**Kick-off: sterile syringe filter, 0.1 µm**

Cell-culture and analytical labs sterilise small batches of buffer and protein solution by hand. They need a single-use disc filter that screws onto a syringe and delivers into a sterile tube or a needle. This one fills the size 30 place in our range. That is a class name, not a dimension. We plan 2,000,000 a year.

**Filtering**
- Retention rating 0.1 µm, with at least 4 cm² of working area, for batches of 10 to 100 ml.
- It wets with water alone, binds little protein and stands ethanol.
- At most 0.2 ml stays behind after the user chases the liquid with air.
- Only uncoloured material touches the sample, and no adhesive.

**Loads and surroundings**
- 4.5 bar in use, from a firm thumb on a 10 ml syringe (14.5 mm bore), with liquids up to 40 °C. No burst below 12 bar.
- It ships sterile, irradiated in its pack, and must also survive one autoclave cycle at 121 °C, unloaded.

**Connections, to ISO 80369-7**
- Inlet: female Luer lock. Mouth 4.27 to 4.315 mm, 6% taper, at least 7.5 mm deep, lugs 7.73 to 7.83 mm across. It bears a 35 N pull.
- Outlet: male Luer slip. Tip 3.925 to 3.99 mm, 6% taper, at least 7.5 mm long. It bears a 25 N pull.

**Size and handling**
- At most 38 mm across, because filters are used side by side over racks at 40 mm pitch.
- At most 5.5 g, because customers count their plastic waste.
- Gloved users must see the liquid spread inside, and tell this grade from our others at a glance.

**Our shop**
We are a cleanroom plastics moulder. No mould may have more than two slides, and no assembly step may depend on handwork.

The designer's answer:

**What the brief comes down to**

A 14.5 mm syringe bore has an area of 165 mm², so 4.5 bar is a 74 N push. I design for 5.2 bar (86 N), as thumbs vary. The hard part is the edge of the membrane. It must stay shut while the pressure tries to part the housing, and it is only about a tenth of a millimetre thick.

**1. Membrane: a 27 mm disc with a 25 mm window**

The membrane is bought: hydrophilic PVDF, 0.1 µm, 0.12 mm thick. Nylon binds protein, and plain PTFE needs alcohol before it passes water.

A 25 mm opening gives π × 12.5² = 491 mm², or 4.9 cm². A 30 mm disc with the same edge would make the housing 37.2 mm wide. That fits the rack, but the mass grows roughly with the area, to 4.8 × (37.2/34.2)² = 5.7 g, which is over the limit. The narrow 1 mm edge also lets the weld lie close behind the seal.

**2. Two polypropylene halves, thickest in the middle**

Both halves are natural medical PP. It stands ethanol and 121 °C, and is translucent, so the liquid should show through. Acrylic is clearer but softens below autoclave temperature.

Each half is a 10° cone over a nearly flat floor. The wall is 1.8 mm at the window's edge and 3.4 mm near the hubs. Discs of full thickness right across would add about 0.8 g and use up the whole mass allowance. A flat clamped plate of the edge thickness gives 0.75 × 0.52 × 13.2² / 1.82² = 20.5 MPa at 5.2 bar, against a yield of about 30 MPa. That is pessimistic, as the thicker middle takes more of the bending.

**3. A pinch set by two steps in steel**

The membrane's outer 1 mm lies on a flat land in the outlet half and is heat-sealed there, so that PP melts into the pores. A round bead on the inlet half, 26.4 mm in diameter, then squeezes it from 0.12 to 0.06 mm.

A squeeze that small can't depend on welding energy. A lip 0.3 mm high on the outlet half lands on the inlet half's floor and ends the stroke. The bead stands 0.24 mm above that same floor, so the gap left is 0.06 mm. Lip and land are cut in one piece of steel, bead and floor in another. The lip also centres the membrane, with 0.1 mm of play a side.

**4. Closing the housing: a shear weld**

- *Snap fit:* it needs about 0.1 mm of play to close, more than the whole squeeze.
- *Butt weld:* its melt would lie level with the membrane and could run inward.
- *Ultrasonic shear joint (chosen):* a plug on the outlet half sinks into a skirt on the inlet half, with 0.3 mm of interference a side.

A pilot, 0.1 mm clear a side, centres the halves for just over 0.5 mm before the joint touches. It also stands between melt and membrane. Flash leaves over the skirt's end.

At 5.2 bar the halves are pushed apart by 0.52 × π × 13.2² = 285 N. Full interference runs for 1.25 mm, so the mean shear is 285 / (π × 28.5 × 1.25) = 2.5 MPa.

**5. Holding the membrane up without holding liquid back**

A woven screen would be one more part to place and would trap liquid. Instead the outlet half has nine rings of ribs at 1.1 mm pitch, with level crests 0.55 mm wide. Eight radial channels, 0.9 mm wide at the crests, cut through them. If the membrane sags 0.1 mm over a channel, its stress is 0.52 × 0.9² / (8 × 0.1 × 0.12) = 4.4 MPa, and the channel stays open. A cross carries it round the bore, where the free span reaches 1.8 mm. The same sag there gives 0.52 × 1.8² / (16 × 0.1 × 0.12) = 8.8 MPa, to be checked against the supplier's strength figure.

The drains are 0.18 mm deep at the edge and 0.35 mm in the middle, where the flow gathers. They hold about 0.06 ml. The bore, tapering from 2.3 mm at the tip to 1.2 mm at its root, holds 0.03 ml.

On the inlet side a chamber deepens toward the socket. Eight spokes keep the membrane off its floor and let liquid spread between them.

**6. Luer ends**

The socket is 4.3 mm at the mouth, before a 0.5 mm lead-in chamfer, and 9.8 mm deep. Its two lugs are 7.78 mm across, 3 mm wide and 1.1 mm thick at the root. Half of the 35 N pull on each, taken at the lug's tip, gives 17.5 × 0.74 / (3 × 1.1² / 6) = 21 MPa.

The spout is 3.96 mm at the tip, with a 7.5 mm cone on a wider base.

**7. A blue rim moulded round the edge**

The weld leaves flash and the halves leave gate scars. A C-shaped ring of blue PP, 34.2 mm across, buries both, marks the grade and gives a grip. It is the same polymer as the halves, so it fuses to them and backs up the weld. It touches only the outside of the welded halves, so no pigment meets the sample. Moulding the rim round unwelded halves would save a step, but its melt could then run in to the membrane.

**Making**

- *Outlet half:* injection moulded in a two-plate mould, parted on top of a small ring on the plug's back. No parting line crosses the Luer cone or the weld. The ring takes the gate and keys the rim. Rib flanks lean 25° and weld faces 1°.
- *Inlet half:* injection moulded and parted at its widest edge. Two short slides form the hub and the lugs' flanks, and end on a low plinth.
- *Rim:* injected round the welded stack. The tool shuts on both cones, and the spout and hub stand free in pockets. Packing stays at or below 10 MPa to spare the pinch.
- *Membrane:* bought as punched discs.
- *Pack:* a blister for each filter. Its lid is printed: "Size 30, 0.1 µm, 4.9 cm². At most 4.5 bar. Never use a syringe under 10 ml: the filter can burst and spray. Wear eye protection. Take the filter off before drawing the plunger back."

At 2,000,000 a year multi-cavity moulds pay. Eight cavities at 25 s need about 1,740 hours.

**Assembly, all by machine**

1. Nest the outlet half, spout down.
2. Drop the membrane inside the lip and heat-seal its edge.
3. Set the inlet half's skirt over the pilot and weld until the lip lands.
4. Clamp the stack in the rim mould and inject.
5. Test the housing for leaks with air, seal it in its blister under the printed lid and irradiate.

**Check against the brief**

| Target | Verdict |
|---|---|
| 2,000,000 a year, no handwork, two slides at most | Slides not shown yet: only the inlet half needs them, but two per cavity, so its eight cavities must stand in one row between two shared slides; machine assembly and the 25 s cycle to be tested |
| 0.1 µm, wets with water, low binding, ethanol | Met by the membrane's specification; retention to be tested on finished filters |
| 4 cm², batches of 10 to 100 ml | Area met, 4.9 cm²; clogging over a 100 ml batch to be tested |
| 0.2 ml kept back | To be tested: 0.03 bore + 0.06 drains + at most 0.06 in the pores = 0.15 ml, which leaves 0.05 ml for drops on the inlet side |
| Uncoloured, no adhesive | Met |
| 4.5 bar at 40 °C | To be tested warm: the plate sum gives 17.7 MPa, but the 30 MPa yield is for 23 °C, and the grade's value at 40 °C is still needed |
| No burst below 12 bar | To be tested; mean weld shear is 5.9 MPa, but the plate sum in decision 2 rises to 47 MPa, past yield, and the weld's root is a sharp corner. Yield at the surface is not yet burst: while the PP stays ductile, the same flat plate gives way only at 11.3 × (30 × 1.82² / 4) / 13.2² = 1.6 MPa, or 16 bar, at 23 °C. Warm, 12 bar needs a yield of 22 MPa; the stress at the weld's root must also be worked out |
| Irradiation, autoclave | To be tested, on a radiation-stable PP grade |
| Luer sizes | Met as drawn, with thin margins: the socket's mouth is 0.015 mm under its upper limit, and the spout's cone is at the 7.5 mm minimum, its rounded tip included; moulded parts to be gauged |
| 35 N and 25 N pulls | To be tested: the lugs reach 21 MPa if both bear, but 43 MPa, past yield, if one takes the whole pull at its tip, so the root must grow within ISO 80369-7 or both lugs be shown to bear; taper grip also to be tested |
| 38 mm | Met, 34.2 mm |
| 5.5 g | Met, 4.8 g |
| Liquid visible, grade told at a glance | Grade met by the blue rim; view of the liquid through up to 3.4 mm of milky PP to be tested |

**Trade-offs, and what stays open**

- I estimate that the flanges spread by about 0.04 mm at the bead at 5.2 bar, and by about 0.06 mm at 50 °C. Then the squeeze is used up and the heat seal must hold alone. Unless it is shown to, the flanges must be stiffened.
- The bead's foot clears the lip by only 0.04 mm a side, less than the pilot's play. The weld tool must centre the halves, or the lip lands on the bead. Before release the bead's diameter must shrink by at least 0.12 mm, so that the pilot alone prevents this.
- The inlet spokes support the membrane poorly against backflow. The filter must come off before the plunger is drawn back.
- There is no relief valve. A syringe under 10 ml can exceed the rating: 74 N on the 8.7 mm bore of a 3 ml syringe makes 12.4 bar, and on the 4.8 mm bore of a 1 ml syringe 41 bar, far past the 16 bar above. As the Luer socket takes every size, the pack's lid rules out syringes under 10 ml and calls for eye protection, since a crack at that pressure can spray. Print can't stop a user who ignores it, so release must still wait for a burst test which shows that no pieces fly off; if any do, the housing needs a relief.
- The spout is slender, as Luer sizes demand. A 20 N side push at the tip gives about 18 MPa at the step, notch not counted: its inner corner is drawn sharp and needs a radius, and the spout must grow by as much, since the cone has no length to spare.
- The 3.4 mm wall at the spout's foot cools slowly and may sink.
- The disc is 27 mm in a size 30 filter, so the lid states the area as well as the size.

design.py (build123d, millimetres) builds the pieces and their assembly, and ends with product, the parts list, where each made piece names the folder of its shop programs. Its other words: bodies: what moves as one, the first standing still; joins: how the copies of a body hold; order: each copy with the way it comes from, and how far; yearly: how many are made in a year; spec: the ratings, loads, sizes and flows of such a product.

FILE: design.py
"""Sterile syringe filter, size 30: a PVDF membrane between two welded PP halves, bound by an overmoulded rim."""
from math import atan2, degrees, radians, tan

from build123d import *

# Every piece has its origin on the axis, in the plane that carries the membrane; the spout points to +z.

# Membrane
MEMBRANE_D = 27  # as cut for the nominal size 30, so that the weld lies close behind the bead
MEMBRANE_T, PINCHED_T = 0.12, 0.06  # free, and under the bead once the lip has landed
OPEN_D = 25  # 4.9 cm2 of working area

# Both halves: a shallow cone with a nearly flat floor, thickest in the middle, where the pressure bends it most
CONE_ANGLE = 10
FLANGE_T = 2
DRAFT, CORNER_R, FOOT_R = 2, 0.3, 0.6

# Ultrasonic shear joint: the outlet half's plug sinks into the inlet half's skirt until its lip lands on the floor.
# The pilot keeps the melt from the membrane; the flash leaves over the skirt's end and is buried in the rim
SEAT_D, LIP_H = MEMBRANE_D + 0.2, 0.3  # the lip centres the membrane and is the weld's stop
PILOT_D, PILOT_L, RAMP_L = 28, 0.5, 0.25
SKIRT_BORE, SKIRT_Z, WELD_DRAFT = PILOT_D + 0.2, 1.7, 1
PLUG_D = SKIRT_BORE + 0.6  # as moulded: 0.3 a side melts as it is welded
KEY_W, KEY_H = 0.9, 0.5  # a ring on the plug's back, which takes the gate and keys the rim

# Outlet half
LUER_TAPER = 0.06  # on the diameter, ISO 80369-7
TIP_D = 3.96  # male Luer slip, ISO 80369-7
CONE_L = 7.5
TIP_Z = 13.8
BASE_D, SHOULDER_R = 5.1, 0.2
BORE_D = 2.3
BORE_ROOT_D = 1.2
RINGS, FIRST_RING_R, RING_PITCH, RIB_W = 9, 2.6, 1.1, 0.55  # the width is that of the crest
CHANNELS, CHANNEL_W = 8, 0.9
DRAIN_EDGE, DRAIN_MIDDLE, RIB_FLANK = 0.18, 0.35, 25  # shallow drains, which keep back under 0.1 ml with the bore
RIB_H, CROSS_FROM = 0.5, 0.9  # the ribs with their roots, and where the cross begins

# Inlet half
MOUTH_D, MOUTH_LEAD = 4.3, 0.5  # female Luer lock, ISO 80369-7
LUG_SPAN, LUG_W, LUG_T, LUG_FLANK = 7.78, 3, 1.1, 28  # its two lugs, ISO 80369-7
HUB_D, HUB_DRAFT, MOUTH_Z = 6.3, 1, -10.5
PLINTH_D, PLINTH_FOOT_D, PLINTH_Z = 8.8, 9.4, -4  # the mould's slides end on its face
THROAT_Z = -0.7  # where the socket opens into the chamber
FLANGE_D, FLANGE_BEVEL, FLOOR_R = 31.6, 1.1, 0.1
BEAD_D, BEAD_ROUND = 26.4, 0.4
SPOKES, SPOKE_W, SPOKE_FROM, SPOKE_TO = 8, 0.55, 3, 11

# Rim
RIM_D, SIDE_H, BEVEL, EDGE_R = 34.2, 3.8, 1.1, 0.4
LAP_T = 1.5  # over the outlet half's flange
UNDER_LAP_T, UNDER_BEVEL = 1, 1.9  # over the inlet half's, and the width of the bevel there
SIDE_DRAFT, WINDOW_DRAFT = 1, 10
MARKS, MARK_D, MARK_DEPTH, MARK_R, MARK_ANGLE = 3, 2, 0.08, 14, 79  # ejector marks
SEAM_D, SEAM_DEPTH = 26.5, 0.05  # the fine step that the mould's window insert leaves on the face

SLOPE, RIB_SLOPE = tan(radians(DRAFT)), tan(radians(RIB_FLANK))
THROAT_R = (MOUTH_D - (THROAT_Z - MOUTH_Z) * LUER_TAPER) / 2
KEY_Z, FLANGE_BACK = FLANGE_T + KEY_H, -MEMBRANE_T - FLANGE_T
RIM_TOP, RIM_BOTTOM = FLANGE_T + LAP_T, FLANGE_BACK - UNDER_LAP_T
RIM_WIDEST = RIM_TOP - BEVEL
RIM_FOOT_R = RIM_D / 2 - SIDE_H * tan(radians(SIDE_DRAFT))


def outside(r):
    """Distance of a half's outer cone from its side of the membrane, at radius r."""
    return FLANGE_T + (OPEN_D / 2 - r) * tan(radians(CONE_ANGLE))


def on_joint(d, z):
    """The point (r, z) on a drafted face of the joint, whose diameter is d at the lip's end."""
    return d / 2 + (z + LIP_H) * tan(radians(WELD_DRAFT)), z


def corners(section, *points):
    """The corners of a section that lie at these (r, z) points."""
    return [section.vertices().sort_by_distance(point)[0] for point in points]


# The edge of the stack, (r, z), from window to window: the rim follows these points
PLUG_CORNER = on_joint(PLUG_D, KEY_Z)
KEY_CORNER, KEY_FOOT = (PLUG_CORNER[0] - KEY_W, KEY_Z), (PLUG_CORNER[0] - KEY_W - KEY_H, FLANGE_T)
INLET_WIDEST = FLANGE_BACK + FLANGE_BEVEL
SKIRT_CORNER = (FLANGE_D / 2 - (SKIRT_Z - INLET_WIDEST) * SLOPE, SKIRT_Z)
OUTLET_EDGE = [(OPEN_D / 2, FLANGE_T), KEY_FOOT, KEY_CORNER, PLUG_CORNER]
INLET_EDGE = [SKIRT_CORNER, (FLANGE_D / 2, INLET_WIDEST), (FLANGE_D / 2 - FLANGE_BEVEL, FLANGE_BACK), (OPEN_D / 2, FLANGE_BACK)]


def make_outlet_half():
    shoulder_z, pilot_z = TIP_Z - CONE_L, PILOT_L - LIP_H
    foot_r = BASE_D / 2 + (shoulder_z - outside(BASE_D / 2)) * SLOPE
    tip, shoulder, foot = (TIP_D / 2, TIP_Z), (BASE_D / 2, shoulder_z), (foot_r, outside(foot_r))
    with BuildPart() as half:
        # Rings of ribs, rooted in the wall, whose level crests carry the membrane
        with BuildSketch(Plane.XZ), Locations([(FIRST_RING_R + ring * RING_PITCH, 0) for ring in range(RINGS)]):
            Trapezoid(RIB_W + 2 * RIB_H * RIB_SLOPE, RIB_H, 90 + RIB_FLANK, align=(Align.CENTER, Align.MIN))
        revolve(axis=Axis.Z)
        # Radial channels through the rings
        with BuildSketch(), PolarLocations(0, CHANNELS // 2, angular_range=180):
            Rectangle(FLANGE_D, CHANNEL_W)
        extrude(amount=RIB_H, taper=RIB_FLANK, mode=Mode.SUBTRACT)
        # A cross inside the first ring carries the membrane round the bore
        with BuildSketch(), PolarLocations(CROSS_FROM, 4, start_angle=180 / CHANNELS):
            Rectangle(FIRST_RING_R - CROSS_FROM, RIB_W, align=(Align.MIN, Align.CENTER))
        extrude(amount=RIB_H, taper=-RIB_FLANK)
        # Spout, cone, plug, pilot, lip, sealing land and floor
        with BuildSketch(Plane.XZ) as section:
            Polygon((BORE_D / 2, TIP_Z), tip, ((TIP_D + CONE_L * LUER_TAPER) / 2, shoulder_z), shoulder, foot, *OUTLET_EDGE,
                    on_joint(PLUG_D, pilot_z + RAMP_L), on_joint(PILOT_D, pilot_z), on_joint(PILOT_D, -LIP_H),
                    (SEAT_D / 2 + LIP_H * SLOPE, -LIP_H), (SEAT_D / 2, 0), (OPEN_D / 2, 0),
                    (OPEN_D / 2 - DRAIN_EDGE * RIB_SLOPE, DRAIN_EDGE), (BORE_ROOT_D / 2, DRAIN_MIDDLE), align=None)
            fillet(corners(section, tip, KEY_FOOT, KEY_CORNER), CORNER_R)
            fillet(corners(section, shoulder), SHOULDER_R)
            fillet(corners(section, foot), FOOT_R)
        revolve(axis=Axis.Z)
    return half.part


def make_inlet_half():
    mouth, floor_corner = (MOUTH_D / 2, MOUTH_Z), on_joint(SKIRT_BORE, -LIP_H)
    hub_foot = (HUB_D / 2 + (PLINTH_Z - MOUTH_Z) * tan(radians(HUB_DRAFT)), PLINTH_Z)
    plinth_foot = (PLINTH_FOOT_D / 2, -MEMBRANE_T - outside(PLINTH_FOOT_D / 2))
    crest_t = LUG_T - (LUG_SPAN - HUB_D) / 2 * tan(radians(LUG_FLANK))
    with BuildPart() as half:
        # Two lugs, cut from a ring, with the bearing flank toward the disc
        with BuildSketch(Plane.XZ), Locations((0, MOUTH_Z)):
            Polygon((MOUTH_D / 2 + MOUTH_LEAD, 0), (LUG_SPAN / 2, 0), (LUG_SPAN / 2, crest_t), (HUB_D / 2, LUG_T), align=None)
        revolve(axis=Axis.Z)
        with Locations((0, 0, MOUTH_Z)):
            Box(FLANGE_D, LUG_W, 2 * LUG_T, mode=Mode.INTERSECT)
        # Spokes that spread the liquid and keep the membrane off the floor
        with BuildSketch(Plane.XY.offset(-LIP_H)), PolarLocations(SPOKE_FROM, SPOKES):
            Rectangle(SPOKE_TO - SPOKE_FROM, SPOKE_W, align=(Align.MIN, Align.CENTER))
        extrude(amount=-RIB_H, taper=-RIB_FLANK)
        # Socket, floor, skirt, cone and hub, and the round bead that pinches the membrane
        with BuildSketch(Plane.XZ) as section:
            Polygon(mouth, (THROAT_R, THROAT_Z), (OPEN_D / 2, -LIP_H), floor_corner, on_joint(SKIRT_BORE, SKIRT_Z), *INLET_EDGE,
                    plinth_foot, (PLINTH_D / 2, PLINTH_Z), hub_foot, (HUB_D / 2, MOUTH_Z), align=None)
            chamfer(corners(section, mouth), MOUTH_LEAD)
            fillet(corners(section, floor_corner), FLOOR_R)
            fillet(corners(section, SKIRT_CORNER), CORNER_R)
            fillet(corners(section, hub_foot, plinth_foot), FOOT_R)
            with Locations((BEAD_D / 2, -PINCHED_T - BEAD_ROUND)):
                Circle(BEAD_ROUND)
        revolve(axis=Axis.Z)
    return half.part


def make_membrane():
    with BuildPart() as membrane:
        with BuildSketch():
            Circle(MEMBRANE_D / 2)
        extrude(amount=-MEMBRANE_T)
    return membrane.part


def make_rim():
    window_r = OPEN_D / 2 + LAP_T * tan(radians(WINDOW_DRAFT))
    with BuildPart() as rim:
        # A C-section round both flanges; its inlet face has the broader bevel
        with BuildSketch(Plane.XZ) as section:
            Polygon((window_r, RIM_TOP), *OUTLET_EDGE, on_joint(PLUG_D, SKIRT_Z), *INLET_EDGE, (window_r, RIM_BOTTOM),
                    (RIM_FOOT_R - UNDER_BEVEL, RIM_BOTTOM), (RIM_FOOT_R, RIM_WIDEST - SIDE_H),
                    (RIM_D / 2, RIM_WIDEST), (RIM_D / 2 - BEVEL, RIM_TOP), align=None)
            levels = section.vertices().group_by(Axis.Y)
            fillet(levels[0] + levels[-1], EDGE_R)
            fillet(corners(section, KEY_FOOT, KEY_CORNER, SKIRT_CORNER), CORNER_R)
        revolve(axis=Axis.Z)
        with BuildSketch(Plane.XY.offset(RIM_TOP)), PolarLocations(MARK_R, MARKS, start_angle=MARK_ANGLE):
            Circle(MARK_D / 2)
        extrude(amount=-MARK_DEPTH, mode=Mode.SUBTRACT)
        with BuildSketch(Plane.XY.offset(RIM_TOP)):
            Circle(SEAM_D / 2)
        extrude(amount=-SEAM_DEPTH, mode=Mode.SUBTRACT)
    return rim.part


TILT = degrees(atan2(RIM_BOTTOM - MOUTH_Z, RIM_FOOT_R - UNDER_BEVEL - LUG_SPAN / 2))
POSE = Rot(Y=TILT) * Pos(-LUG_SPAN / 2, 0, -MOUTH_Z)


def placed(x, y, z):
    return list((POSE * Pos(x, y, z)).position)


if __name__ == "__main__":
    assembly = Compound(children=[
        POSE * make_outlet_half(),  # Outlet half-1
        POSE * make_membrane(),  # Membrane-1
        POSE * make_inlet_half(),  # Inlet half-1
        POSE * make_rim(),  # Rim-1
    ])

BAR = 5.2  # 75 psi
INLET_SIDE = list(-Plane(POSE).z_dir)
BY_THE_RIM = {"grip": "Rim-1", "at": placed(0, -RIM_D / 2, 0)}

product = {
    "name": "Sterile syringe filter, 30 mm PVDF, 0.1 um",
    "yearly": 2000000,
    "pieces": {
        "Outlet half": {"folder": "outlet_half", "material": "PP medical", "finish": "clear"},
        "Membrane": {"bought": "hydrophilic PVDF filter membrane 27 mm, 0.1 um pores", "material": "PVDF",
                     "finish": "white plastic", "grams": 0.04},
        "Inlet half": {"folder": "inlet_half", "material": "PP medical", "finish": "clear"},
        "Rim": {"folder": "rim", "material": "PP medical", "finish": "#087ddc plastic"},
    },
    "bodies": {"filter": ["Outlet half-1", "Membrane-1", "Inlet half-1", "Rim-1"]},
    "joins": [
        ["Membrane-1", "Outlet half-1", "weld"],  # a heat seal under the bead, no true weld: the land's PP melts into the pores
        ["Inlet half-1", "Outlet half-1", "weld"],  # ultrasonic shear joint, plug in skirt
        ["Rim-1", "Outlet half-1", "overmould"],
        ["Rim-1", "Inlet half-1", "overmould"],
    ],
    "order": [
        {"put": ["Outlet half-1"]},
        {"put": ["Membrane-1"], "from": INLET_SIDE, "travel": 10},
        {"put": ["Inlet half-1"], "from": INLET_SIDE, "travel": 10},
        {"put": ["Rim-1"], "from": INLET_SIDE, "travel": 15},  # not slid on, but injected round the stack
    ],  # the leak test, the blister and the sterilising that follow are left out
    "spec": {
        "mates": [["Inlet half-1", "luer female lock"], ["Outlet half-1", "luer male"]],
        "wetted": ["Inlet half-1", "Membrane-1", "Outlet half-1"],
        "meets": ["water", "ethanol", "autoclave"],
        "range_c": [4, 121],  # 121 only in the autoclave, unloaded; it bears its pressure to 50
        "bar": BAR,
        "grams": 4.8,
        "flows": [{"of": "water", "bar": BAR, "in": placed(0, 0, MOUTH_Z + 1), "out": placed(0, 0, TIP_Z - 1)}],
        "loads": [
            {"in": "Inlet half-1", "bar": BAR},
            {"in": "Outlet half-1", "bar": BAR},  # a clogged membrane hands it on to the ribs
            {"on": "Inlet half-1", "newtons": 35, "way": INLET_SIDE, "at": placed(LUG_SPAN / 2, 0, MOUTH_Z)},  # the lock's pull, all on one lug
            {"on": "Outlet half-1", "newtons": 25, "way": INLET_SIDE, "at": placed(TIP_D / 2, 0, TIP_Z)},  # a needle hub is pushed on
        ],
        "acts": [
            {"act": "lift", "mate": "bench", "from": 0, "to": 50, **BY_THE_RIM, "by": ["weight"],
             "curve": [[0, 0.047], [50, 0.047]], "source": "worked"},
            {"act": "luer lock on", "mate": "luer lock syringe", "from": 0, "to": 180, **BY_THE_RIM, "hold": "syringe barrel",
             "by": ["lugs in the syringe's collar", "taper friction"],
             "curve": [[0, 2], [150, 5], [165, 40], [180, 100]], "source": "usual torque and turn of a Luer lock"},
            {"act": "luer slip on", "mate": "needle hub", "from": 0, "to": 5.5, **BY_THE_RIM, "hold": "needle hub",
             "by": ["taper friction"], "curve": [[0, 0], [5, 0.5], [5.5, 25]], "source": "usual force on a Luer slip"},
            {"act": "syringe plunger", "mate": "10 ml syringe", "from": 0, "to": 60, "grip": "syringe plunger", "hold": "syringe barrel",
             "by": ["back pressure", "piston friction"],
             "curve": [[0, 5], [2, 4], [8, 40], [50, 48], [60, 55]], "source": "worked: 2.2 to 3.1 bar on a 14.5 mm bore"},
            {"act": "luer slip off", "mate": "needle hub", "from": 5.5, "to": 0, **BY_THE_RIM, "hold": "needle hub",
             "by": ["taper friction"], "curve": [[5.5, 25], [5, 0.5], [0, 0]], "source": "the pull that ISO 80369-7 asks a slip to bear"},
            {"act": "luer lock off", "mate": "luer lock syringe", "from": 180, "to": 0, **BY_THE_RIM, "hold": "syringe barrel",
             "by": ["lugs in the syringe's collar", "taper friction"],
             "curve": [[180, 50], [165, 20], [150, 4], [0, 2]], "source": "worked: half the closing torque, at a friction of 0.2"},
        ],
    },
}
